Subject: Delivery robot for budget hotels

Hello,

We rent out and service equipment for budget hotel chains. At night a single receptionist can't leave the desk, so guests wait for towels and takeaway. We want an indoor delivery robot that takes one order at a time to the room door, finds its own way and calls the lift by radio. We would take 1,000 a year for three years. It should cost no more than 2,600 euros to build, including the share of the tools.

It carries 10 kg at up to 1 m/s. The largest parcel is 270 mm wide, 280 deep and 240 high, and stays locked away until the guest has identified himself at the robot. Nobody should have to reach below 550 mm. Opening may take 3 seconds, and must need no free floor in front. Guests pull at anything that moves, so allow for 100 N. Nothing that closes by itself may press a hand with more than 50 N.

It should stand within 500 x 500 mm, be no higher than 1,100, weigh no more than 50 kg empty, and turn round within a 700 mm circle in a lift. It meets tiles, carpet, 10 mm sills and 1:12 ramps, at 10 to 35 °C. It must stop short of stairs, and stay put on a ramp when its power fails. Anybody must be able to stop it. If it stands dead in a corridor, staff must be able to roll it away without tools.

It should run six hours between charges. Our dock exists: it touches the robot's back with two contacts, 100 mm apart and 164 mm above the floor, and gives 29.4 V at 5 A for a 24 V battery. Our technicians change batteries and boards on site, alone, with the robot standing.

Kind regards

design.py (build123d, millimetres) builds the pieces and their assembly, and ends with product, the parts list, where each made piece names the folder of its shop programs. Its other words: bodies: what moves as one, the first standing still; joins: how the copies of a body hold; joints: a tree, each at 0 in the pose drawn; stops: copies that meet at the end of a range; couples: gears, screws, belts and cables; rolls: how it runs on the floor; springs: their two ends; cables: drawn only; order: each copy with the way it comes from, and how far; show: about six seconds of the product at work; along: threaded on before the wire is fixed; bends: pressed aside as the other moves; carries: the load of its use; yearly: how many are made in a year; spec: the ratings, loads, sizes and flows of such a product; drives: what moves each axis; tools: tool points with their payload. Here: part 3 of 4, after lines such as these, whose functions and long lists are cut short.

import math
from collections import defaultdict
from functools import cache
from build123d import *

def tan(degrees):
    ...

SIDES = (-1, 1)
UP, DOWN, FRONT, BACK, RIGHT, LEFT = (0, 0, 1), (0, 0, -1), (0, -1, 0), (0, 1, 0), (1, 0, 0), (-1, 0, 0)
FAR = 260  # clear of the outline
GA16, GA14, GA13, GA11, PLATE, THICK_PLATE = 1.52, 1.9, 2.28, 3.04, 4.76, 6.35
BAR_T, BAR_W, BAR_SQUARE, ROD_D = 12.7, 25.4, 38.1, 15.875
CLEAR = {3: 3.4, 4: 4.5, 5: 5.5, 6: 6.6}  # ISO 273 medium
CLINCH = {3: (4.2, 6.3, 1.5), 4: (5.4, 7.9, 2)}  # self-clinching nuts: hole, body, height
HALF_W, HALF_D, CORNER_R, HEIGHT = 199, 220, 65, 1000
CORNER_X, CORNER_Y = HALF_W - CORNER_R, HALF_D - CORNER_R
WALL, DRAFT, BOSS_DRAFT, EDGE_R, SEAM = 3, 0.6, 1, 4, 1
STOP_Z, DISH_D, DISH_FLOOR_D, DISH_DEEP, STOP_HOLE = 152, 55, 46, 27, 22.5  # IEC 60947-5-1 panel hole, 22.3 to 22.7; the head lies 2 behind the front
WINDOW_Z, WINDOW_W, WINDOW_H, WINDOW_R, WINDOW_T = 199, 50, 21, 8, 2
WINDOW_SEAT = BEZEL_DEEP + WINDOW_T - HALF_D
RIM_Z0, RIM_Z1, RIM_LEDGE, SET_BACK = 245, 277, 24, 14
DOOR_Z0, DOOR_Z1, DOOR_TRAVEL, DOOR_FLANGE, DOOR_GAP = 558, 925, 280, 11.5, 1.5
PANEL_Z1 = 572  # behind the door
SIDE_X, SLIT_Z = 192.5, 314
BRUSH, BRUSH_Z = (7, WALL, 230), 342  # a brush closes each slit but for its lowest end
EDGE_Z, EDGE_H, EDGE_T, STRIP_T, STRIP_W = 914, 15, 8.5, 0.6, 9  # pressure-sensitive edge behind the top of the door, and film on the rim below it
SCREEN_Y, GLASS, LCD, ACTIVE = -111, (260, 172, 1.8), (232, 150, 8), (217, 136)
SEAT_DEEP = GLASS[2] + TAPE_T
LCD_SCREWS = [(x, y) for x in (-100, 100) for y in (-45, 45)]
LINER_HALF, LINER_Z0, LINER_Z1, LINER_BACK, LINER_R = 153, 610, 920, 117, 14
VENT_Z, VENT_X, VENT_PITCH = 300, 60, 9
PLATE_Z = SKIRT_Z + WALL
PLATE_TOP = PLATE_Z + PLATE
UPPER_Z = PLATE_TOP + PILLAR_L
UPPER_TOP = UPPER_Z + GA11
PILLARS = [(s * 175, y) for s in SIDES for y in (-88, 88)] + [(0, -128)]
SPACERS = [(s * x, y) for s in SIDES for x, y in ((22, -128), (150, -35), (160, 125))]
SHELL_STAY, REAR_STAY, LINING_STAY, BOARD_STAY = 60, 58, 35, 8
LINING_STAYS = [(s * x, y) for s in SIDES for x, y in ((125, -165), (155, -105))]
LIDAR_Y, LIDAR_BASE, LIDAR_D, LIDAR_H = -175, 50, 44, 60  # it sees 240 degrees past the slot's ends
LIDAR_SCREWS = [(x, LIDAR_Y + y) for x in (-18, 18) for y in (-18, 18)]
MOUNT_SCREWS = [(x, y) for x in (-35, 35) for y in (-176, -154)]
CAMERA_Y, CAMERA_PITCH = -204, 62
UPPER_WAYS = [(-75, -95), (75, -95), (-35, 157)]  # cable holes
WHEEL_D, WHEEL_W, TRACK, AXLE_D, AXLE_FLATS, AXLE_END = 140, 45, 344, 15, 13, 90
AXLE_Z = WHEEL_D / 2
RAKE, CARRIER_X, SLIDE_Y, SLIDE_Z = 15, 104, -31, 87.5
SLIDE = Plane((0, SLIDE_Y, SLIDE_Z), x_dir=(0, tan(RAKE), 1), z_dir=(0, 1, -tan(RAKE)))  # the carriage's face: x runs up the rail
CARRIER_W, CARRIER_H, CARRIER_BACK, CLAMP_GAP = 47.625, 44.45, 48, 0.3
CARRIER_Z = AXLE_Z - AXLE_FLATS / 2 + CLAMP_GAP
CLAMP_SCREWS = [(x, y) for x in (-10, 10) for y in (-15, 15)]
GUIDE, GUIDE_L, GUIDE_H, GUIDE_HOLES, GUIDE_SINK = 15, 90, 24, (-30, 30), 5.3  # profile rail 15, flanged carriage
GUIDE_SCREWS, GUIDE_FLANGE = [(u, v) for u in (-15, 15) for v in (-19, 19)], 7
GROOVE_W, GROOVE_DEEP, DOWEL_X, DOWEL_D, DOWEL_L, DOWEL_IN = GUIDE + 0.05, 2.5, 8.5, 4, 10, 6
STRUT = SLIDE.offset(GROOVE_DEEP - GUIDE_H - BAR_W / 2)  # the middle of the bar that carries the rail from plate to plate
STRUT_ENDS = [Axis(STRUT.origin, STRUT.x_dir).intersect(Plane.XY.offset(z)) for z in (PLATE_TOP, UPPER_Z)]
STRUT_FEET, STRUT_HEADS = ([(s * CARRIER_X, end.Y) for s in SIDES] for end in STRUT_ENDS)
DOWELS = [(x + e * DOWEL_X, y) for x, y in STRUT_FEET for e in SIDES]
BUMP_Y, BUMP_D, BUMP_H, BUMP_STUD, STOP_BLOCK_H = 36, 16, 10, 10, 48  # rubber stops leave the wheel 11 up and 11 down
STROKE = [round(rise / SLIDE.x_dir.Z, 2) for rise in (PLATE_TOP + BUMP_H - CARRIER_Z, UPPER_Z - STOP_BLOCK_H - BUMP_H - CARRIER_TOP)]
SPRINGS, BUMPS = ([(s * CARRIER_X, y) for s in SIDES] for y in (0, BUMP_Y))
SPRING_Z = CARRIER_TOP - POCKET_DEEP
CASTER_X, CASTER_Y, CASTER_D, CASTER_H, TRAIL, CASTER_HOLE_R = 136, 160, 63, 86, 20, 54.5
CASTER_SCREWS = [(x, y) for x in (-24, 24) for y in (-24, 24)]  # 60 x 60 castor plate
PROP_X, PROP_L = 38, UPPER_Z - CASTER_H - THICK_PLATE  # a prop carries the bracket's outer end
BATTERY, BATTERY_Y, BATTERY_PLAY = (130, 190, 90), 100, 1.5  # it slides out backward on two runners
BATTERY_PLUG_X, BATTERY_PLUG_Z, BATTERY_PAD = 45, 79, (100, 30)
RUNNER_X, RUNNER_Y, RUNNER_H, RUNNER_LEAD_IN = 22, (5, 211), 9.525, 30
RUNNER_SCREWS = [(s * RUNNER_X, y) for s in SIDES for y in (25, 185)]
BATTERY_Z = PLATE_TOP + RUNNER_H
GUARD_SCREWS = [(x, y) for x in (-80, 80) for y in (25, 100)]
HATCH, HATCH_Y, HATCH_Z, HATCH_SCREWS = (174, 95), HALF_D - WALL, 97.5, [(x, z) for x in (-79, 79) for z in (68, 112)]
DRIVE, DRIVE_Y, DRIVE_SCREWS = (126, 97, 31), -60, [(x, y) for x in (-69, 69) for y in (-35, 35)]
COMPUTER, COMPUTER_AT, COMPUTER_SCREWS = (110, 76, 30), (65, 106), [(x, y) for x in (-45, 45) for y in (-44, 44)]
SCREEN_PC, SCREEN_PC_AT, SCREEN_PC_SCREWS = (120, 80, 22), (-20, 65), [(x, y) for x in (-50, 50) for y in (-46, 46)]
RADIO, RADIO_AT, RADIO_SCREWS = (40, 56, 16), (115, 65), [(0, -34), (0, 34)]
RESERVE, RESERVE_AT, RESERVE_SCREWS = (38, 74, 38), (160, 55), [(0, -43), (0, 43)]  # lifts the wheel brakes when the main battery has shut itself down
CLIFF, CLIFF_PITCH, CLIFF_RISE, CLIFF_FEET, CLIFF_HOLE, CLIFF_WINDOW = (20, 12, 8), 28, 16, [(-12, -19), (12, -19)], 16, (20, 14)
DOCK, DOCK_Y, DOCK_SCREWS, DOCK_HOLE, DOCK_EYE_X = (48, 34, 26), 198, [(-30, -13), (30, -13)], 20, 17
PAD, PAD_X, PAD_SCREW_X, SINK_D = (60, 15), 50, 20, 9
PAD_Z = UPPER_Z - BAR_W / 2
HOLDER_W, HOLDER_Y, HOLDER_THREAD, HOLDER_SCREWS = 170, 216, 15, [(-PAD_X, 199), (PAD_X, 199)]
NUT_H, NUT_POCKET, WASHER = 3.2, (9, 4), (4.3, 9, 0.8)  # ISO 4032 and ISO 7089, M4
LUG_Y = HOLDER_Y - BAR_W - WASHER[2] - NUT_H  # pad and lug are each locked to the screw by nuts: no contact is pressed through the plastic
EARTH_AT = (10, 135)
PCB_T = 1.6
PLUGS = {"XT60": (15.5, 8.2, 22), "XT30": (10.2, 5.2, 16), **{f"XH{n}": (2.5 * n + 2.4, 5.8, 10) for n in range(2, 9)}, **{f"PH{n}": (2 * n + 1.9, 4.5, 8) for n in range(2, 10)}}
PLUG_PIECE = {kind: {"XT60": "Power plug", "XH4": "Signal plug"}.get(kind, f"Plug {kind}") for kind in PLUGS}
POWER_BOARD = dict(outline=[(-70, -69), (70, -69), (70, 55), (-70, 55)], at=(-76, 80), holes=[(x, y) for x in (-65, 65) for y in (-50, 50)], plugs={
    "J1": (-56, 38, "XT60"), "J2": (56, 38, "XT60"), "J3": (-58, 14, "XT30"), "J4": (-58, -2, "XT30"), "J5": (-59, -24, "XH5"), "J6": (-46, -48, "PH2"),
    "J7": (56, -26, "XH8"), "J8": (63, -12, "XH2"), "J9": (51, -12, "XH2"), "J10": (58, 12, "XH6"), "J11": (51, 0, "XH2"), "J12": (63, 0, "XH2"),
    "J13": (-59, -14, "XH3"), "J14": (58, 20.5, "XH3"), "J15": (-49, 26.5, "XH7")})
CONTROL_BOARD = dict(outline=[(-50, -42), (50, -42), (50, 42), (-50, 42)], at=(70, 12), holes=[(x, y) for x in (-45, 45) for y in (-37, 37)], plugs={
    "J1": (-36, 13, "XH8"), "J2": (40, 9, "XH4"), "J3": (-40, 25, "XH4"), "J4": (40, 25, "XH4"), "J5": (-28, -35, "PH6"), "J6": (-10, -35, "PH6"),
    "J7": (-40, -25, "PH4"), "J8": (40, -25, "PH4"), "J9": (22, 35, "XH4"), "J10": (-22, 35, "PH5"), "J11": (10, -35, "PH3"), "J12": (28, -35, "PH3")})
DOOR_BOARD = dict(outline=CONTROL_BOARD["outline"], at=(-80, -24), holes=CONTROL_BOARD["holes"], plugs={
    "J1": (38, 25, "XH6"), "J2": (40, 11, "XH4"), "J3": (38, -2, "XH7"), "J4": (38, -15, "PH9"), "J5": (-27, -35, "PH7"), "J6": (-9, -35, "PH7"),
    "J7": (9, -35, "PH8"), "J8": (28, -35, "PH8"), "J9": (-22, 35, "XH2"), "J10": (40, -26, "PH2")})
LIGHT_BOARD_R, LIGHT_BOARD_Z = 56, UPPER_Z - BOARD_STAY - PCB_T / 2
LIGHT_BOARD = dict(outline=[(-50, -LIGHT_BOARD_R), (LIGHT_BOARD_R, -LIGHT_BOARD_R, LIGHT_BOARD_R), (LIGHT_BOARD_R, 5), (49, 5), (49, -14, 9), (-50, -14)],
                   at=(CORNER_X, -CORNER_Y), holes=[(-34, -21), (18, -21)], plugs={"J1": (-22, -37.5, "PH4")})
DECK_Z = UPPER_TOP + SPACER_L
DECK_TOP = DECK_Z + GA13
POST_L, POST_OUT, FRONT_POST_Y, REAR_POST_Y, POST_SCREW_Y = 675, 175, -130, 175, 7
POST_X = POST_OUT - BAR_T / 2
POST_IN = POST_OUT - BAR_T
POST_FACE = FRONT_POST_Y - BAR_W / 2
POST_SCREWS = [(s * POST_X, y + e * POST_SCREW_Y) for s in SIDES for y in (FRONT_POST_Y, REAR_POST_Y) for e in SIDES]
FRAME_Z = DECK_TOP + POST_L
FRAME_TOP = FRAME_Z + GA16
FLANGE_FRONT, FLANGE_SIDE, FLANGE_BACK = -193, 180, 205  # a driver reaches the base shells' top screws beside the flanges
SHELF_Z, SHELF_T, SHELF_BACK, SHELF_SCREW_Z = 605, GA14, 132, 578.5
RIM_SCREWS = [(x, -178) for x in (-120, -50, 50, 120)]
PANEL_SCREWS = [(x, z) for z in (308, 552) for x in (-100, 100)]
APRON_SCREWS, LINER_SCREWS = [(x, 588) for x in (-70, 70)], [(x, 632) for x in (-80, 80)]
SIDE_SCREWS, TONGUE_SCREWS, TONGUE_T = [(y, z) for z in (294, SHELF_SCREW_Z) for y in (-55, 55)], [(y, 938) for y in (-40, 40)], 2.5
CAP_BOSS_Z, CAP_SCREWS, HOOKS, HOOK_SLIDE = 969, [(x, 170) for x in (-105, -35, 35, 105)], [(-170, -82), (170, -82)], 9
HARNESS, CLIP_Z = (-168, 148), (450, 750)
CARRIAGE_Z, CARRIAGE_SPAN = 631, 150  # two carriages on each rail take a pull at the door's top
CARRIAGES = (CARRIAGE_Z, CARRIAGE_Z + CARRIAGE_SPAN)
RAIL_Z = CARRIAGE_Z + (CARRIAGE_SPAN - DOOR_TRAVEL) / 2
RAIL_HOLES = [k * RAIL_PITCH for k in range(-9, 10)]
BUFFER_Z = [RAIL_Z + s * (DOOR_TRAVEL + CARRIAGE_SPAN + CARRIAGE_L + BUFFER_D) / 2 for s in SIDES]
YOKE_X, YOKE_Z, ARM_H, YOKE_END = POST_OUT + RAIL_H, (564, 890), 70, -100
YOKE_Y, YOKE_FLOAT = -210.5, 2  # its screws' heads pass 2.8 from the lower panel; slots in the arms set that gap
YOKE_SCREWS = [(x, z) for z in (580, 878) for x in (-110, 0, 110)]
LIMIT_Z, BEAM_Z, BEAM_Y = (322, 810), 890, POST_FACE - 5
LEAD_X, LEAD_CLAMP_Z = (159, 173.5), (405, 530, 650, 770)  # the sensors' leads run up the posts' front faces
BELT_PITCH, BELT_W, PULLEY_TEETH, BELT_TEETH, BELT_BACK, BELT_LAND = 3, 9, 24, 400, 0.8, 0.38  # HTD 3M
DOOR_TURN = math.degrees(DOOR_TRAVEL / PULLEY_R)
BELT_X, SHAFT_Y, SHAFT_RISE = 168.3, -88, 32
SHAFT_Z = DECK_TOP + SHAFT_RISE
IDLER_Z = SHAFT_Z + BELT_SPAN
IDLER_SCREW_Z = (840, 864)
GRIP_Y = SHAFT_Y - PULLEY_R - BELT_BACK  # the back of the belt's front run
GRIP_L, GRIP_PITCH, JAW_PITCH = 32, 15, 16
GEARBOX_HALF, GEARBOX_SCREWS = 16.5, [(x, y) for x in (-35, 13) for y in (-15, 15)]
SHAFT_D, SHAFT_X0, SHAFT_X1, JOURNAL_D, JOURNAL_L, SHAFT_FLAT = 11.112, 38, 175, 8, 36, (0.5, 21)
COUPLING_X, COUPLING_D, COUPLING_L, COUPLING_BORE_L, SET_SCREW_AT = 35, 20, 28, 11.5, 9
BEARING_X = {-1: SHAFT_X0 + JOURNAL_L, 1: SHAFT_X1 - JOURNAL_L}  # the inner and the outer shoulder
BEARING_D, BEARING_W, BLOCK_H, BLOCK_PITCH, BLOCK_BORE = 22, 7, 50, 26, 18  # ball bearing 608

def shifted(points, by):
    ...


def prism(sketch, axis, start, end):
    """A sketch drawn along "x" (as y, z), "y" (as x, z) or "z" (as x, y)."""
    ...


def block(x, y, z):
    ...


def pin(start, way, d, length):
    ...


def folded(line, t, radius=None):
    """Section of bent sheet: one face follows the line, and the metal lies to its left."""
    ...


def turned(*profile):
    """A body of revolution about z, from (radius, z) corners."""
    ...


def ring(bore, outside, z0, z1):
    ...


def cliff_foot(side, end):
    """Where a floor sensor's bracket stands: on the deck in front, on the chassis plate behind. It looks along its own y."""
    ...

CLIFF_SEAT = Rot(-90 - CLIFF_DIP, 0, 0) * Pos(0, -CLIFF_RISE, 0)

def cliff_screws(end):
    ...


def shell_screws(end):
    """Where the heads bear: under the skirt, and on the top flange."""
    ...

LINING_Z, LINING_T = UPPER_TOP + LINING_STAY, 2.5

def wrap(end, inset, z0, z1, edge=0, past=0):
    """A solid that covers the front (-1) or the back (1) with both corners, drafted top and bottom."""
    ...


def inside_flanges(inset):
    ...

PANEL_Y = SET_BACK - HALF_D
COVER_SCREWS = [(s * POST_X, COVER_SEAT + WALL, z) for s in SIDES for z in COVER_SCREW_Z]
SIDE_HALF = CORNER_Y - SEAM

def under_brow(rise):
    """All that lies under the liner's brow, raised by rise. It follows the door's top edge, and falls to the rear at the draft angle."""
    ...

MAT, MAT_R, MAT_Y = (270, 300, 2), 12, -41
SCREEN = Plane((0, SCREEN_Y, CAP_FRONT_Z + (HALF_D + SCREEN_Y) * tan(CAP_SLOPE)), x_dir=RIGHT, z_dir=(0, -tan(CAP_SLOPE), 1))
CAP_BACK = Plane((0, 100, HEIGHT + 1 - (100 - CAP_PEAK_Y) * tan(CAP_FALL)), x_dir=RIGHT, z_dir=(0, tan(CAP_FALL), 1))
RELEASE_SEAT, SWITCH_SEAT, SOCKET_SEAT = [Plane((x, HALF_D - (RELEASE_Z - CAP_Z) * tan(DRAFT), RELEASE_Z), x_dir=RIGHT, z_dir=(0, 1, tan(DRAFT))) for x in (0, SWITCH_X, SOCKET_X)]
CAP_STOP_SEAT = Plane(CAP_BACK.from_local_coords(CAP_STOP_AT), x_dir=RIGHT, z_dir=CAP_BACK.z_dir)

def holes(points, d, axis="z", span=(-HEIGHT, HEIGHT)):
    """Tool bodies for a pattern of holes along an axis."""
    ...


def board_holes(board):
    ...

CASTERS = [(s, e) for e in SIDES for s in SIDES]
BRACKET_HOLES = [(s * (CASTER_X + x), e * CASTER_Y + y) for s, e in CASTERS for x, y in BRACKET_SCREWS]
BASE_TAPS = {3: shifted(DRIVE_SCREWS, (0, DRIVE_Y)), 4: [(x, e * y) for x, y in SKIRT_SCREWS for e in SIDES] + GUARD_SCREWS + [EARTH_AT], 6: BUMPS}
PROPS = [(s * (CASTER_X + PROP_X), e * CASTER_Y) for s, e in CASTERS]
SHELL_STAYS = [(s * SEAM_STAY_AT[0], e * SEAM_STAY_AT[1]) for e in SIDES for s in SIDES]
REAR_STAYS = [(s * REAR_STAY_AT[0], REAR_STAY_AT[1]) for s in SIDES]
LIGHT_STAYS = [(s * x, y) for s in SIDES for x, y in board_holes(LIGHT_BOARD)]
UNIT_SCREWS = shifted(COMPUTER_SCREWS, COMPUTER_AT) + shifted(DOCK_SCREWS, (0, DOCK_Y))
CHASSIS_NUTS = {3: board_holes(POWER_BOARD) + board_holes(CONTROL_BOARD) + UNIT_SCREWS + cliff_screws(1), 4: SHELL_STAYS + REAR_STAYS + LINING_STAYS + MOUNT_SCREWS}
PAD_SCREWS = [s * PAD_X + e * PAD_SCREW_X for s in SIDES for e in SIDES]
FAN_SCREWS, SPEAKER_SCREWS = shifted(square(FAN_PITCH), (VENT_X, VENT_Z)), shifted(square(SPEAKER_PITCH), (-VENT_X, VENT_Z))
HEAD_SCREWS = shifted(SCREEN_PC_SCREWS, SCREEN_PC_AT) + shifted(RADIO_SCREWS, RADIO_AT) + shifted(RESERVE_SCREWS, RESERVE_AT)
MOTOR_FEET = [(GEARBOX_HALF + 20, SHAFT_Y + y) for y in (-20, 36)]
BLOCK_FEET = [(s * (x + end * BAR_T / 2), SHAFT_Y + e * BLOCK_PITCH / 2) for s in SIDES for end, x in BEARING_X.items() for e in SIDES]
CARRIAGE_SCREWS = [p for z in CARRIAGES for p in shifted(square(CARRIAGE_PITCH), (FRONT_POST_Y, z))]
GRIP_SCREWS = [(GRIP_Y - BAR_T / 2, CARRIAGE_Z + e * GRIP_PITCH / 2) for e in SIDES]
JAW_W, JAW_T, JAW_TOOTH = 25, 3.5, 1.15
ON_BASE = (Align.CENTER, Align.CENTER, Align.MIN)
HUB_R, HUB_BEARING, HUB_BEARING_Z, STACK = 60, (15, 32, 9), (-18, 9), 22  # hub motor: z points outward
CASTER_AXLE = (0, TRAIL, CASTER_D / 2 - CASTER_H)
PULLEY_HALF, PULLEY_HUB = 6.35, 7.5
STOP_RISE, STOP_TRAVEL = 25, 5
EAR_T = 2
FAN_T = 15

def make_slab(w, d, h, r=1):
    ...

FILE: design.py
def make_battery():  # with its pull strap, and the power and data plugs in their sockets
    back = BATTERY[1] / 2
    with BuildPart() as battery:
        add(make_slab(*BATTERY, 6))
        for side, kind in ((-1, "XT60"), (1, "XH4")):
            w, d, h = PLUGS[kind]
            add(block((side * (BATTERY_PLUG_X - h), side * BATTERY_PLUG_X), (back, back + d), (BATTERY_PLUG_Z - w / 2, BATTERY_PLUG_Z + w / 2)))
        add(prism(folded([(-45, back), (-45, back + 17), (45, back + 17), (45, back)], 1.5, 10), "z", 42, 62))
    return battery.part


def make_signal_plug(kind):  # JST XH or PH: header and keyed housing
    w, d, h = PLUGS[kind]
    with BuildPart() as plug:
        Box(w, d, 0.7 * h, align=ON_BASE)
        Box(w - 1.4, d - 1.6, h, align=ON_BASE)
        with Locations(*[(s * (w / 2 - 1.8), -d / 2, 3) for s in SIDES]):
            Box(1.2, 1.4, 4, align=ON_BASE, mode=Mode.SUBTRACT)
    return plug.part


def make_power_plug(kind):  # XT60 or XT30, keyed by two cut corners
    w, d, h = PLUGS[kind]
    with BuildPart() as plug:
        Box(w, d, h, align=ON_BASE)
        chamfer(plug.edges().filter_by(Axis.Z).group_by(Axis.X)[0], 0.3 * d)
    return plug.part


def make_safety_edge():  # a soft rubber switch under the brow, from seam to seam, which fingers on the rising door meet 12 before the cap
    with BuildPart() as edge:
        add(wrap(-1, SET_BACK - EDGE_T, PANEL_Z1, HEIGHT))
        add(under_brow(0), mode=Mode.INTERSECT)
        add([under_brow(-EDGE_H), inside_flanges(SET_BACK)], mode=Mode.SUBTRACT)
    return edge.part


def make_ledge_strip():  # a film switch on the ledge that the door comes down to
    with BuildPart() as strip:
        add(wrap(-1, SET_BACK - 0.5 - STRIP_W, RIM_Z1 - WALL, RIM_Z1 + STRIP_T))
        add(wrap(-1, 0, RIM_Z0, RIM_Z1), mode=Mode.SUBTRACT)
        add(inside_flanges(SET_BACK - 0.5), mode=Mode.SUBTRACT)
        add(block((-FAR, FAR), (-CORNER_Y - 15, 0), (0, HEIGHT)), mode=Mode.SUBTRACT)
    return strip.part


def make_grommet(hole, panel):
    bore, lip = hole / 2 - 2.5, hole / 2 + 2.5
    return turned((bore, -2), (lip, -2, 0.8), (lip, 0), (hole / 2, 0), (hole / 2, panel), (lip, panel), (lip, panel + 2, 0.8), (bore, panel + 2))


def make_cable_clip():
    middle = (HARNESS[0] + POST_IN, HARNESS[1] - REAR_POST_Y)
    with BuildPart() as clip:
        add(block((0, 2.4), (middle[1], 6), (-5, 5)))
        add(holes([middle], 16, span=(-5, 5)))
        add(holes([middle], 13) + holes([(0, 0)], CLEAR[4], "x"), mode=Mode.SUBTRACT)
    return clip.part


LUG_T, LUG_L = 0.8, 17


def make_ring_terminal():
    with BuildPart() as lug:
        add([ring(4.3, 8, 0, LUG_T), block((3, 9), (-2, 2), (0, LUG_T))])
        add(pin((8, 0, 2.5), RIGHT, 4.6, LUG_L - 8))
    return lug.part


def make_dowel(d, length):
    with BuildPart() as dowel:
        Cylinder(d / 2, length, align=ON_BASE)
        chamfer(dowel.edges().filter_by(GeomType.CIRCLE), d / 10)
    return dowel.part


def make_bump_stop():
    return turned((0, -BUMP_STUD), (3, -BUMP_STUD), (3, 0), (BUMP_D / 2, 0), (BUMP_D / 2, BUMP_H), (0, BUMP_H))


def make_standoff(d, length):
    with BuildPart() as standoff:
        with BuildSketch():
            RegularPolygon({3: 5.5, 4: 7}[d] / 2, 6, major_radius=False)
        extrude(amount=length)
        add(pin((0, 0, 0), DOWN, d, 2 * d))
        add(pin((0, 0, length), DOWN, d, 2 * d), mode=Mode.SUBTRACT)
    return standoff.part


def make_clinch_nut(d):
    hole, body, high = CLINCH[d]
    return turned((d / 2, -0.9), (hole / 2, -0.9), (hole / 2, 0), (body / 2, 0), (body / 2, high), (d / 2, high))


def make_screw(kind, d, length):
    key = {"button": {3: 2, 4: 2.5, 5: 3, 6: 4}, "cap": {3: 2.5, 4: 3, 6: 5}, "countersunk": {4: 2.5}, "set": {4: 2}, "tapping": {3.5: 2.5}}[kind][d]
    if kind == "button":
        r, top = {3: 5.7, 4: 7.6, 5: 9.5, 6: 10.5}[d] / 2, 0.55 * d
        head = [(d / 2, 0), (r, 0), (r, 0.15 * top), (0.85 * r, 0.55 * top), (0.5 * r, top)]
    elif kind == "cap":
        r, top = {3: 5.5, 4: 7, 6: 10}[d] / 2, d
        head = [(d / 2, 0), (r, 0), (r, top)]
    elif kind == "tapping":
        r, top = 0.94 * d, 0.83 * d
        head = [(d / 2, 0), (r, 0), (r, 0.55 * top), (0.67 * r, top)]
    else:
        top, head = 0, [(d / 2, -0.62 * d), (1.12 * d, 0)] if kind == "countersunk" else [(d / 2, 0)]
    tip = [(0.1 * d, -length), (d / 2, 0.8 * d - length)] if kind == "tapping" else [(0.38 * d, -length), (d / 2, 0.12 * d - length)]
    with BuildPart() as screw:
        add(turned((0, -length), *tip, *head, (0, top)))
        with BuildSketch(Plane.XY.offset(top)):
            RegularPolygon(key / 2, 6, major_radius=False)
        extrude(amount=-0.38 * d, mode=Mode.SUBTRACT)
    return screw.part


# ---------------------------------------------------------------- where each copy lies, in the order of assembly

SPOTS, BODIES, JOINS, JOINTS = defaultdict(list), defaultdict(list, chassis=[]), [], []


def at(point, z=UP, x=None):
    return Plane(point, x_dir=x or (BACK if abs(z[0]) > 0.9 else RIGHT), z_dir=z).location


def against(way):
    return tuple(-v for v in way)


def lay(piece, spots, body=None):
    """Lays copies of a piece, and gives their names."""
    names = []
    for spot in spots if isinstance(spots, list) else [spots]:
        SPOTS[piece].append(spot)
        names.append(f"{piece}-{len(SPOTS[piece])}")
    BODIES[body or "chassis"].extend(names)
    return names


def put(names, way=UP, travel=300):
    return {"put": names, "from": list(way), "travel": travel}


def aside(name, steps, way=UP, travel=300):
    return [{"group": name, "steps": steps}, put([f"@{name}"], way, travel)]


def joined(names, to, how):
    JOINS.extend([name, to, how] for name in names)
    return names


def screws(piece, points, way=UP, body=None, travel=30):
    """Screws whose heads bear at these points and look that way."""
    return put(lay(piece, [at(p, way) for p in points], body), way, travel)


def level(points, z):
    return [(x, y, z) for x, y in points]


def stood(piece, points, z, way, thick):
    """Turned pieces on a plate. One hand holds each while the other drives its screw from the far side."""
    return [step for x, y in points for step in (put(lay(piece, at((x, y, z), way)), way), screws("Screw M6x14", [(x, y, z - way[2] * thick)], against(way)))]


def clinch(d, points, way, sheet):
    return put(joined(lay(f"Clinch nut M{d}", [at(p, way) for p in points]), sheet, "press"), way, 10)


def joint(name, kind, on, point, axis, **more):
    JOINTS.append({"name": name, "type": kind, "on": on, "moves": name, "at": list(point), "axis": list(axis), **more})


def equipped(piece, board, spot):
    """A circuit board with its plugs."""
    pcb = lay(piece, spot)
    plugs = [n for x, y, kind in board["plugs"].values() for n in lay(PLUG_PIECE[kind], spot * Pos(x, y, PCB_T))]
    return [put(pcb), put(joined(plugs, pcb[0], "solder"), tuple(spot.z_axis.direction), 20)]


def fit_board(piece, board, z):
    return [screws("Board standoff", level(board_holes(board), z)),
            *aside(piece.lower(), equipped(piece, board, Pos(*board["at"], z + BOARD_STAY)), UP, 80),
            screws("Screw M3x6", level(board_holes(board), z + BOARD_STAY + PCB_T))]


HAND = {-1: "left", 1: "right"}


def fit_castor(s, e):
    name, top = f"{'front' if e < 0 else 'rear'} {HAND[s]} castor", Vector(s * CASTER_X, e * CASTER_Y, CASTER_H)
    joint(name, "hinge", "chassis", top, UP)
    joint(f"{name} wheel", "hinge", name, top + CASTER_AXLE, RIGHT)
    return aside(name, [
        put(lay("Castor bracket", at((top.X, top.Y, PLATE_TOP), UP, (s, 0, 0)))),
        put(lay("Castor prop", Pos(top + (s * PROP_X, 0, THICK_PLATE)))),
        screws("Screw M6x16", [top + (s * PROP_X, 0, 0)], DOWN),
        put(lay("Castor plate", Pos(top)) + lay("Castor fork", Pos(top), name) + lay("Castor wheel", at(top + CASTER_AXLE, RIGHT), f"{name} wheel"), DOWN),
        screws("Screw M6x8", [top + (x, y, -2) for x, y in CASTER_SCREWS], DOWN, travel=90)]) + [
        screws("Screw M6x12", [(x, y, PLATE_Z) for x, y in BRACKET_HOLES if s * x > 0 and e * y > 0], DOWN)]

def fit_wheel(s):
    carrier, wheel, out = f"{HAND[s]} suspension", f"{HAND[s]} wheel", (s, 0, 0)
    hub, x, under = at((s * TRACK / 2, 0, AXLE_Z), out, UP), s * CARRIER_X, CARRIER_Z - CLAMP_GAP - THICK_PLATE
    face, strut = (Pos(x, 0, 0) * plane.location for plane in (SLIDE, STRUT))
    bed, along, normal = face * Pos(0, 0, -GUIDE_H), tuple(SLIDE.x_dir), tuple(SLIDE.z_dir)
    joint(carrier, "slide", "chassis", face.position, along, range=STROKE)  # a flat floor holds it at 0 against its spring
    joint(wheel, "hinge", carrier, hub.position, RIGHT)
    seats = [hub * Pos(0, 0, z) for z in HUB_BEARING_Z]
    motor = [n for piece in ("Hub axle", "Hub stator", "Hub encoder", "Hub brake") for n in lay(piece, hub, carrier)] + lay("Hub bearing inner", seats, carrier)
    motor += [n for piece in ("Hub shell", "Hub magnets", "Hub cover", "Hub seal", "Hub brake disc", "Hub tyre") for n in lay(piece, hub, wheel)] + lay("Hub bearing outer", seats, wheel)
    bar = lay("Rail strut", strut)
    return aside(carrier, [
        put(bar),
        put(joined(lay("Dowel", [Pos(u, v, PLATE_TOP + DOWEL_IN - DOWEL_L) for u, v in DOWELS if s * u > 0]), bar[0], "press"), DOWN, 20),
        put(lay("Wheel rail", bed), normal, 30),
        screws("Cap screw M4x16", [(bed * Pos(u, 0, GUIDE - GUIDE_SINK)).position for u in GUIDE_HOLES], normal),
        put(lay("Wheel carriage", bed, carrier), along, 130),
        *aside(f"{HAND[s]} motor", [
            put(lay("Wheel carrier", Pos(x, 0, CARRIER_Z), carrier)),
            put(motor, DOWN, 120),
            put(lay("Axle clamp", Pos(x, 0, under), carrier), DOWN, 80),
            screws("Cap screw M6x16", level(shifted(CLAMP_SCREWS, (x, 0)), under), DOWN, carrier)], normal, 100),
        screws("Cap screw M4x16", [(face * Pos(u, v, -GUIDE_FLANGE)).position for u, v in GUIDE_SCREWS], against(normal), carrier, 50)]) + [
        screws("Screw M6x14", [(x, STRUT_ENDS[0].Y, PLATE_Z)], DOWN)]


def fit_floor_sensors(end):
    steps = []
    for s in SIDES:
        seat = cliff_foot(s, end) * CLIFF_SEAT
        way = tuple(seat.z_axis.direction)
        steps += aside(f"{'front' if end < 0 else 'rear'} {HAND[s]} floor sensor", [
            put(lay("Sensor bracket", cliff_foot(s, end))),
            put(lay("Floor sensor", seat), way, 20),
            put(lay("Screw M3x5", [seat * Pos(e * CLIFF_PITCH / 2, 0, EAR_T) for e in SIDES]), way, 20)], UP, 100)
    return steps + [screws("Screw M3x8", level(cliff_screws(end), cliff_foot(1, end).position.Z + GA13))]


def fit_chassis():
    return [
        put(lay("Base plate", Pos(0, 0, PLATE_Z))),
        *[step for s, e in CASTERS for step in fit_castor(s, e)],
        put(lay("Ring terminal", at((*EARTH_AT, PLATE_Z), DOWN, LEFT)), DOWN, 20),
        screws("Screw M4x6", [(*EARTH_AT, PLATE_Z - LUG_T)], DOWN),
        put(lay("Battery runner", [Pos(s * RUNNER_X, 0, PLATE_TOP) for s in SIDES])),
        screws("Screw M4x12", level(RUNNER_SCREWS, PLATE_Z), DOWN),
        *aside("guard", [
            put(lay("Battery guard", Pos(0, 0, PLATE_TOP))),
            clinch(4, [(x, HATCH_Y - GA16, z) for x, z in HATCH_SCREWS], FRONT, "Battery guard-1")]),
        screws("Screw M4x6", level(GUARD_SCREWS, PLATE_TOP + GA16)),
        put(lay("Servo drive", Pos(0, DRIVE_Y, PLATE_TOP))),
        screws("Screw M3x6", level(BASE_TAPS[3], PLATE_TOP + EAR_T)),
        screws("Bump stop", level(BUMPS, PLATE_TOP)),
        *fit_wheel(-1), *fit_wheel(1),
        *stood("Pillar", PILLARS, PLATE_TOP, UP, PLATE),
        put(lay("Suspension spring", [Pos(*p) for p in level(SPRINGS, SPRING_Z)]))]


def fit_contacts():
    steps, lugs = [put(lay("Contact holder", Pos(0, HOLDER_Y, PAD_Z)))], PAD_SCREWS[::2]
    for s in SIDES:
        studs = [x for x in PAD_SCREWS if s * x > 0]
        steps += aside(f"{HAND[s]} pad", [
            put(lay("Charging pad", at((s * PAD_X, HOLDER_Y, PAD_Z), BACK))),
            screws("Countersunk screw M4x40", [(x, HOLDER_Y + PLATE, PAD_Z) for x in studs], BACK, travel=50),
            screws("Nut M4", [(x, HOLDER_Y, PAD_Z) for x in studs], FRONT, travel=50)], BACK, 50)
    return aside("charging contacts", steps + [
        screws("Washer M4", [(x, HOLDER_Y - BAR_W, PAD_Z) for x in PAD_SCREWS], FRONT),
        screws("Nut M4", [(x, LUG_Y + NUT_H, PAD_Z) for x in PAD_SCREWS], FRONT),
        put(lay("Ring terminal", [at((x, LUG_Y, PAD_Z), FRONT, LEFT) for x in lugs]), FRONT, 20),
        screws("Nut M4", [(x, LUG_Y - LUG_T * (x in lugs), PAD_Z) for x in PAD_SCREWS], FRONT)], DOWN, 100)


def light_seat(side):
    x, y = LIGHT_BOARD["at"]
    return at((side * x, y, LIGHT_BOARD_Z - side * PCB_T / 2), (0, 0, side), (side, 0, 0))


def fit_lights():
    return [screws("Board standoff", level(LIGHT_STAYS, UPPER_Z), DOWN),
            *[step for s in SIDES for step in aside(f"{HAND[s]} light", equipped("Light board", LIGHT_BOARD, light_seat(s)), DOWN, 60)],
            screws("Screw M3x6", level(LIGHT_STAYS, LIGHT_BOARD_Z - PCB_T / 2), DOWN)]


def fit_electronics():
    return [
        *aside("chassis top", [
            put(lay("Chassis plate", Pos(0, 0, UPPER_Z))),
            *[clinch(d, level(points, UPPER_Z), DOWN, "Chassis plate-1") for d, points in CHASSIS_NUTS.items()],
            clinch(3, level(LIGHT_STAYS, UPPER_TOP), UP, "Chassis plate-1"),
            put(joined(lay("Chassis grommet", [Pos(*p) for p in level(UPPER_WAYS, UPPER_Z)]), "Chassis plate-1", "snap"), UP, 20),
            *stood("Deck spacer", SPACERS, UPPER_TOP, UP, GA11),
            *stood("Spring block", SPRINGS, UPPER_Z, DOWN, GA11),
            *stood("Stop block", BUMPS, UPPER_Z, DOWN, GA11),
            screws("Bump stop", level(BUMPS, UPPER_Z - STOP_BLOCK_H), DOWN),
            *fit_lights(),
            *fit_contacts(),
            screws("Screw M4x16", level(HOLDER_SCREWS, UPPER_TOP))]),
        screws("Screw M6x14", level(PILLARS + STRUT_HEADS + PROPS, UPPER_TOP)),
        *fit_board("Power board", POWER_BOARD, UPPER_TOP),
        *fit_board("Controller board", CONTROL_BOARD, UPPER_TOP),
        put(lay("Navigation computer", Pos(*COMPUTER_AT, UPPER_TOP)) + lay("Dock sensor", Pos(0, DOCK_Y, UPPER_TOP))),
        screws("Screw M3x8", level(UNIT_SCREWS, UPPER_TOP + EAR_T)),
        *fit_floor_sensors(1),
        *aside("front sensors", [
            put(lay("Lidar mount", Pos(0, 0, UPPER_TOP))),
            clinch(3, [(s * CAMERA_PITCH / 2, CAMERA_Y + GA14, WINDOW_Z) for s in SIDES], BACK, "Lidar mount-1"),
            put(lay("Depth camera", at((0, CAMERA_Y, WINDOW_Z), FRONT)), FRONT, 30),
            screws("Screw M3x6", [(s * CAMERA_PITCH / 2, CAMERA_Y - EAR_T, WINDOW_Z) for s in SIDES], FRONT),
            put(lay("Lidar", Pos(0, LIDAR_Y, UPPER_TOP + GA14))),
            screws("Screw M3x6", level(LIDAR_SCREWS, UPPER_TOP), DOWN)]),
        screws("Screw M4x8", level(MOUNT_SCREWS, UPPER_TOP + GA14)),
        screws("Lining standoff", level(LINING_STAYS, UPPER_TOP)),
        screws("Shell standoff", level(SHELL_STAYS, UPPER_TOP)),
        screws("Rear standoff", level(REAR_STAYS, UPPER_TOP)),
        put(lay("Slot lining", Pos())),
        screws("Screw M4x8", level(LINING_STAYS, LINING_Z + LINING_T))]


STOP_SEAT = at((0, DISH_DEEP - HALF_D, STOP_Z), FRONT)


def fit_base_shells():
    joint("stop button", "slide", "chassis", STOP_SEAT.position, BACK, range=[0, STOP_TRAVEL])
    shell = lay("Base front shell", Pos())
    front = [put(shell),
             put(joined(lay("Left diffuser", Pos()) + lay("Right diffuser", Pos()) + lay("Sensor window", at((0, WINDOW_SEAT, WINDOW_Z), FRONT)), shell[0], "glue"), FRONT, 90),
             put(lay("Stop button body", STOP_SEAT) + lay("Stop button head", STOP_SEAT, "stop button"), FRONT, 60),
             put(lay("Stop button nut", STOP_SEAT * Pos(0, 0, -WALL - 6)), BACK),
             put(lay("Stop button contacts", STOP_SEAT), BACK)]
    steps = aside("base front", front, FRONT) + [put(lay("Base rear shell", Pos()), BACK)]
    for under, above in map(shell_screws, SIDES):
        steps += [screws("Screw M4x8", under, DOWN), screws("Screw M4x8", above)]
    return steps


def fit_front_post(s):
    out, face = (s, 0, 0), lambda x, z, y=FRONT_POST_Y: (s * (POST_OUT + x), y, z)
    idler, seat = f"{HAND[s]} idler", at((s * BELT_X, SHAFT_Y, IDLER_Z), out, UP)
    joint(idler, "hinge", "chassis", seat.position, RIGHT)
    sensors = [("Beam sensor", BEAM_Z)] + [("Lead clamp", z) for z in LEAD_CLAMP_Z] + [("Limit switch", z) for z in LIMIT_Z if s < 0]
    return aside(f"{HAND[s]} front post", [
        put(lay("Front post", Pos(s * POST_X, FRONT_POST_Y, DECK_TOP))),
        put(lay("Door rail", at(face(0, RAIL_Z), out, UP)), out, 30),
        screws("Cap screw M3x10", [face(3.5, RAIL_Z + z) for z in RAIL_HOLES], out),
        *[put(lay("Door carriage", at(face(0, z), out, UP), "door"), UP, 350) for z in CARRIAGES],
        put(lay("Door buffer", [at(face(0, z), out) for z in BUFFER_Z]), out, 30),
        screws("Cap screw M3x10", [face(4, z) for z in BUFFER_Z], out),
        put(lay("Idler plate", at((s * (POST_OUT + GA11 / 2) - GA11 / 2, SHAFT_Y, IDLER_Z), RIGHT)), out, 30),
        screws("Screw M4x12", [face(GA11, z) for z in IDLER_SCREW_Z], out),
        put(lay("Idler core", seat) + lay("Idler wheel", seat, idler), against(out), 30),
        screws("Screw M5x25", [face(2 * (BELT_X - POST_OUT), IDLER_Z, SHAFT_Y)], against(out), travel=40),
        screws("Nut M5", [face(GA11, IDLER_Z, SHAFT_Y)], out),
        put([n for piece, z in sensors for n in lay(piece, at((s * POST_X, POST_FACE, z), FRONT, out))], FRONT, 30),
        screws("Cap screw M3x12", [(s * POST_X, POST_FACE - 7, z) for _, z in sensors], FRONT)], UP, 700)


def post_screws(side, end):
    """Each post is screwed down while it is held; the shelf's tabs then clock it."""
    return screws("Screw M5x12", [(x, y, DECK_Z) for x, y in POST_SCREWS if side * x > 0 and end * y > 0], DOWN)


def fit_door_drive():
    middle, flat = at((0, SHAFT_Y, SHAFT_Z), RIGHT, FRONT), SHAFT_Y - JOURNAL_D / 2 + SHAFT_FLAT[0]
    joint("door shaft", "hinge", "chassis", middle.position, RIGHT, range=[0, DOOR_TURN], holds_by=["Door gearmotor-1", "Gearmotor shaft-1"])
    steps = [put(lay("Motor bracket", Pos(GEARBOX_HALF, SHAFT_Y, DECK_TOP))),
             put(lay("Door gearmotor", middle) + lay("Gearmotor shaft", middle, "door shaft"), LEFT, 60),
             screws("Screw M4x8", [(GEARBOX_HALF + GA13, SHAFT_Y - u, SHAFT_Z + v) for u, v in GEARBOX_SCREWS], RIGHT)]
    for s in SIDES:
        out, on_shaft = (s, 0, 0), lambda x: at((s * x, SHAFT_Y, SHAFT_Z), (s, 0, 0), FRONT)
        shaft = lay("Half shaft", on_shaft(SHAFT_X0), "door shaft")
        half = [put(shaft)]
        for end, x in BEARING_X.items():
            way, seat = (s * end, 0, 0), on_shaft(x - BEARING_W * (end < 0))
            housing = lay("Bearing block", at((s * x, SHAFT_Y, SHAFT_Z), against(way), (0, -s * end, 0)))
            bearing = joined(lay("Shaft bearing outer", seat), housing[0], "press") + joined(lay("Shaft bearing inner", seat, "door shaft"), shaft[0], "glue")
            half += aside(housing[0].lower(), [put(housing), put(bearing, against(way), 20)], way, 60)
        half += [put(lay("Door pulley", on_shaft(BELT_X), "door shaft"), out, 40),
                 screws("Set screw M4x5", [(s * (BELT_X - PULLEY_HALF - PULLEY_HUB / 2), flat - 5, SHAFT_Z)], FRONT, "door shaft")]
        steps += [put(lay("Shaft coupling", on_shaft(COUPLING_X), "door shaft"), out, 40),
                  *aside(f"{HAND[s]} half shaft", half, out, 40),
                  screws("Set screw M4x5", [(s * (COUPLING_X - SET_SCREW_AT), SHAFT_Y - 8, SHAFT_Z), (s * (COUPLING_X + SET_SCREW_AT), flat - 5, SHAFT_Z)], FRONT, "door shaft")]
    return [*aside("door drive", steps), screws("Screw M4x8", level(MOTOR_FEET, DECK_TOP + GA13)), screws("Screw M4x10", level(BLOCK_FEET, DECK_Z), DOWN)]


def liner_face(y, top):
    """The liner's drafted floor or ceiling at y."""
    rise = (y - PANEL_Y) * tan(DRAFT)
    return at((0, y, LINER_Z1 - rise), (0, -tan(DRAFT), -1)) if top else at((0, y, LINER_Z0 + rise), (0, -tan(DRAFT), 1))


LAMP_Y, LAMP = 70, (200, 12, 6)


def fit_tower():
    wall = FLANGE_BACK - GA13
    fan = at((VENT_X, wall, VENT_Z), FRONT)
    joint("fan", "hinge", "chassis", fan.position, BACK)
    return aside("tower", [
        put(lay("Deck", Pos())),
        *[clinch(d, level(points, z), way, "Deck-1") for d, points, z, way in ((4, RIM_SCREWS, DECK_TOP, UP), (4, MOTOR_FEET, DECK_Z, DOWN), (3, board_holes(DOOR_BOARD) + cliff_screws(-1), DECK_Z, DOWN))],
        *[clinch(d, [(x, FLANGE_BACK, z) for x, z in points], BACK, "Deck-1") for d, points in ((4, FAN_SCREWS), (3, SPEAKER_SCREWS))],
        *fit_floor_sensors(-1),
        put(lay("Fan frame", fan) + lay("Fan rotor", fan, "fan"), FRONT, 40),
        screws("Screw M4x20", [(x, wall - FAN_T, z) for x, z in FAN_SCREWS], FRONT),
        put(lay("Loudspeaker", at((-VENT_X, wall, VENT_Z), FRONT)), FRONT, 40),
        screws("Screw M3x6", [(x, wall - EAR_T, z) for x, z in SPEAKER_SCREWS], FRONT, travel=45),
        put(lay("Tower rim", Pos()), FRONT, 80),
        screws("Screw M4x8", [(x, y, RIM_Z0 - 0.3 + (-y - CORNER_Y - 3) * tan(DRAFT)) for x, y in RIM_SCREWS], DOWN),
        *fit_door_drive(),
        *fit_board("Door board", DOOR_BOARD, DECK_TOP),
        *[step for s in SIDES for step in (*fit_front_post(s), post_screws(s, -1), put(lay("Rear post", Pos(s * POST_X, REAR_POST_Y, DECK_TOP))), post_screws(s, 1))],
        {"put": lay("Door belt", [at((s * BELT_X - BELT_W / 2, SHAFT_Y, SHAFT_Z), RIGHT, UP) for s in SIDES]), "in_place": "wound"},  # looped over pulley and slackened idler
        put(lay("Shelf", Pos()), UP, 400),
        *[screws("Screw M5x12", [(s * (POST_IN - SHELF_T), y, SHELF_SCREW_Z) for y in (FRONT_POST_Y, REAR_POST_Y)], (-s, 0, 0)) for s in SIDES],
        put(lay("Cable clip", [Pos(-POST_IN, REAR_POST_Y, z) for z in CLIP_Z]), RIGHT, 30),
        screws("Screw M4x10", [(2.4 - POST_IN, REAR_POST_Y, z) for z in CLIP_Z], RIGHT),
        put(joined(lay("Ledge strip", Pos()), "Tower rim-1", "glue"), UP, 20),
        put(lay("Lower panel", Pos()), FRONT, 80),
        screws("Tapping screw 3.5x9.5", [(x, FLANGE_FRONT + t, z) for (x, z), t in zip(PANEL_SCREWS, (GA13, GA13, SHELF_T, SHELF_T))], BACK),
        *aside("compartment", [
            put(lay("Cargo liner", Pos())),
            {"put": joined(lay("Safety edge", Pos()), "Cargo liner-1", "glue"), "path": [[0, 0, -10], [0, -80, 0]]},
            {"put": joined(lay("Cargo sill", liner_face(PANEL_Y + 0.5, False)), "Cargo liner-1", "glue"), "path": [[0, 0, 20], [0, -40, 0]]},
            {"put": joined(lay("Cargo mat", liner_face(MAT_Y, False)), "Cargo liner-1", "rests"), "path": [[0, 0, 20], [0, -340, 0]]},
            {"put": joined(lay("Cargo lamp", liner_face(LAMP_Y, True)), "Cargo liner-1", "glue"), "path": [[0, 0, -20], [0, -340, 0]]}], FRONT, 400),
        screws("Tapping screw 3.5x9.5", [(x, FLANGE_FRONT + SHELF_T, z) for x, z in APRON_SCREWS] + [(x, SHELF_BACK + SHELF_T, z) for x, z in LINER_SCREWS], BACK),
        *aside("top", [
            put(lay("Top frame", Pos())),
            clinch(3, level(HEAD_SCREWS, FRAME_Z), DOWN, "Top frame-1"),
            *[clinch(4, [(s * (SIDE_X - GA16), y, z) for y, z in TONGUE_SCREWS], (-s, 0, 0), "Top frame-1") for s in SIDES],
            put(joined(lay("Top grommet", Pos(*HARNESS, FRAME_Z)), "Top frame-1", "snap"), UP, 20)]),
        screws("Screw M5x12", level(POST_SCREWS, FRAME_TOP)),
        put(lay("Screen computer", Pos(*SCREEN_PC_AT, FRAME_TOP)) + lay("Lift radio", Pos(*RADIO_AT, FRAME_TOP)) + lay("Release battery", Pos(*RESERVE_AT, FRAME_TOP))),
        screws("Screw M3x5", level(HEAD_SCREWS, FRAME_TOP + EAR_T))]) + [
        {"put": lay("Screw M6x14", [Pos(x, y, DECK_TOP) for x, y in SPACERS if s * x > 0]), "path": [[0, 0, 120], [-s * 20, 0, 0], [0, 420, 0]]} for s in SIDES]


ANTENNA_X = (-60, -10, 115)


def fit_covers():
    joint("door", "slide", "chassis", (0, FRONT_POST_Y, CARRIAGE_Z), DOWN, range=[0, DOOR_TRAVEL])
    joint("cap stop button", "slide", "chassis", CAP_STOP_SEAT.origin, tuple(-CAP_STOP_SEAT.z_dir), range=[0, STOP_TRAVEL])
    jaw_y, normal = GRIP_Y + BELT_BACK + BELT_LAND + JAW_TOOTH, tuple(SCREEN.z_dir)
    steps = []
    for s in SIDES:
        steps += [put(lay("Belt block", at((s * YOKE_X, GRIP_Y, CARRIAGE_Z), (0, 0, s), (s, 0, 0)), "door"), (s, 0, 0), 60),
                  {"put": lay("Belt jaw", Pos(s * BELT_X, jaw_y, CARRIAGE_Z), "door"), "path": [[0, 5, 0], [s * 60, 0, 0]]},
                  screws("Cap screw M3x12", [(s * BELT_X + e * JAW_PITCH / 2, jaw_y + JAW_T, CARRIAGE_Z) for e in SIDES], BACK, "door")]
    steps += aside("door leaf", [
        put(lay("Door", Pos(), "door")),
        put(joined(lay("Insert M3", [at((x, YOKE_Y - GA14, z), BACK) for x, z in YOKE_SCREWS], "door"), "Door-1", "press"), BACK, 80),
        put(lay("Door yoke", Pos(), "door"), BACK, 120),
        screws("Screw M3x6", [(x, YOKE_Y, z) for x, z in YOKE_SCREWS], BACK, "door")], FRONT, 150)
    for s in SIDES:
        out = (s, 0, 0)
        shell, brush = lay("Side shell", at((0, 0, 0), UP, out)), lay("Slit brush", Pos(s * (SIDE_X - BRUSH[0] / 2), WALL / 2 - SIDE_HALF, BRUSH_Z))
        steps += [screws("Screw M3x5", [(s * (YOKE_X + GA14), y, z) for y, z in CARRIAGE_SCREWS], out, "door"),
                  screws("Screw M3x8", [(s * (YOKE_X + GA14), y, z) for y, z in GRIP_SCREWS], out, "door"),
                  *aside(f"{HAND[s]} side", [put(shell), put(joined(brush, shell[0], "glue"), against(out), 20)], out, 60),
                  screws("Screw M4x8", [(s * (SIDE_X + TONGUE_T), y, z) for y, z in TONGUE_SCREWS], out),
                  *[{"put": lay("Tapping screw 3.5x9.5", [at((s * (FLANGE_SIDE - t), y, z), against(out)) for y, z in points]), "path": [[-s * 50, 0, 0], [0, 0, rise], [0, 320, 0]]}
                    for points, t, rise in ((SIDE_SCREWS[:2], GA13, 80), (SIDE_SCREWS[2:], SHELF_T, -80))]]
    cap = [put(lay("Top cap", Pos())),
           put(joined(lay("Screen tape", SCREEN.offset(-SEAT_DEEP).location), "Top cap-1", "glue"), UP, 60),
           put(joined(lay("Screen glass", SCREEN.location), "Screen tape-1", "glue") + lay("Screen panel", SCREEN.location), UP, 60),
           put(lay("Screen bracket", SCREEN.offset(-LCD[2] - GA16).location), DOWN, 120),
           screws("Screw M3x5", [SCREEN.from_local_coords((x, y, -LCD[2] - GA16)) for x, y in LCD_SCREWS], against(normal)),
           put(joined(lay("Antenna", [CAP_BACK.location * Pos(x, 35, -WALL - 1) for x in ANTENNA_X]), "Top cap-1", "glue"), DOWN, 120),
           *[step for piece, seat in (("Release button", RELEASE_SEAT), ("Power switch", SWITCH_SEAT), ("Charge socket", SOCKET_SEAT))
             for step in (put(lay(piece, seat.location), tuple(seat.z_dir), 50), put(lay(f"{piece} nut", seat.offset(-WALL - 3).location), tuple(-seat.z_dir), 50))],
           put(lay("Stop button body", CAP_STOP_SEAT.location) + lay("Stop button head", CAP_STOP_SEAT.location, "cap stop button"), tuple(CAP_STOP_SEAT.z_dir), 60),
           put(lay("Stop button nut", CAP_STOP_SEAT.offset(-WALL - 6).location), tuple(-CAP_STOP_SEAT.z_dir), 120),
           put(lay("Stop button contacts", CAP_STOP_SEAT.location), tuple(-CAP_STOP_SEAT.z_dir), 120),
           put(lay("Cap hook", [Pos(*p) for p in level(HOOKS, CAP_BOSS_Z)]), DOWN, 80),
           screws("Tapping screw 3.5x9.5", level(HOOKS, CAP_BOSS_Z - GA16), DOWN, travel=60)]
    return steps + [
        {"group": "cap", "steps": cap}, {"put": ["@cap"], "path": [[0, -HOOK_SLIDE, 0], [0, 0, 100]]},
        screws("Tapping screw 3.5x9.5", level(CAP_SCREWS, CAP_BOSS_Z - GA16), DOWN),
        put(lay("Rear cover", Pos()), BACK, 100),
        screws("Screw M4x10", COVER_SCREWS, BACK, travel=50)]


def fit_battery():
    """The battery slides in last, from behind; the hatch's foam presses it against the guard's stop."""
    hatch = lay("Battery hatch", at((0, HATCH_Y, HATCH_Z), BACK, LEFT))
    return [put(lay("Battery", Pos(0, BATTERY_Y, BATTERY_Z)), BACK),
            *aside("hatch", [put(hatch), put(joined(lay("Battery pad", at((0, HATCH_Y, BATTERY_Z + 23), FRONT)), hatch[0], "glue"), FRONT, 30)], BACK, 60),
            screws("Screw M4x6", [(x, HATCH_Y + GA16, z) for x, z in HATCH_SCREWS], BACK)]


ORDER = fit_chassis() + fit_electronics() + fit_tower() + fit_base_shells() + fit_covers() + fit_battery()


# ---------------------------------------------------------------- cables

def cable(d, colour, *corners, moving=None):
    """A cable along straight runs, with bends of 3.5 diameters; moving: the body that carries its first run."""
    points = [Vector(p) for p in corners]
    ways = [(b - a).normalized() for a, b in zip(points, points[1:])]
    through = [(points[0], ways[0])]
    for p, before, after in zip(points[1:], ways, ways[1:]):
        reach = 3.5 * d * tan(before.get_angle(after) / 2)
        through += [(p - before * reach, before), (p + after * reach, after)]
    through.append((points[-1], ways[-1]))
    return {"d": d, "finish": f"{colour} rubber", "through": [[moving if moving and k < 2 else "chassis", [round(v, 2) for v in p], [round(v, 3) for v in way]] for k, (p, way) in enumerate(through)]}


def plug(board, ref, height):
    """The top of a plug, and the point above it where its lead turns."""
    u, v, kind = board["plugs"][ref]
    (x, y), = shifted([(u, v)], board["at"])
    z = (DECK_TOP if board is DOOR_BOARD else UPPER_TOP) + BOARD_STAY + PCB_T + PLUGS[kind][2]
    return [(x, y, z), (x, y, height)]


def drop(x, y, z0, z1):
    return [(x, y, z0), (x, y, z1)]


def cliff_lead(side, end):
    """A floor sensor's lead comes over its bracket into its top."""
    seat = cliff_foot(side, end) * CLIFF_SEAT
    return [(seat * Pos(0, -CLIFF[1] / 2 - rise, CLIFF[2] / 2)).position for rise in (20, 0)]
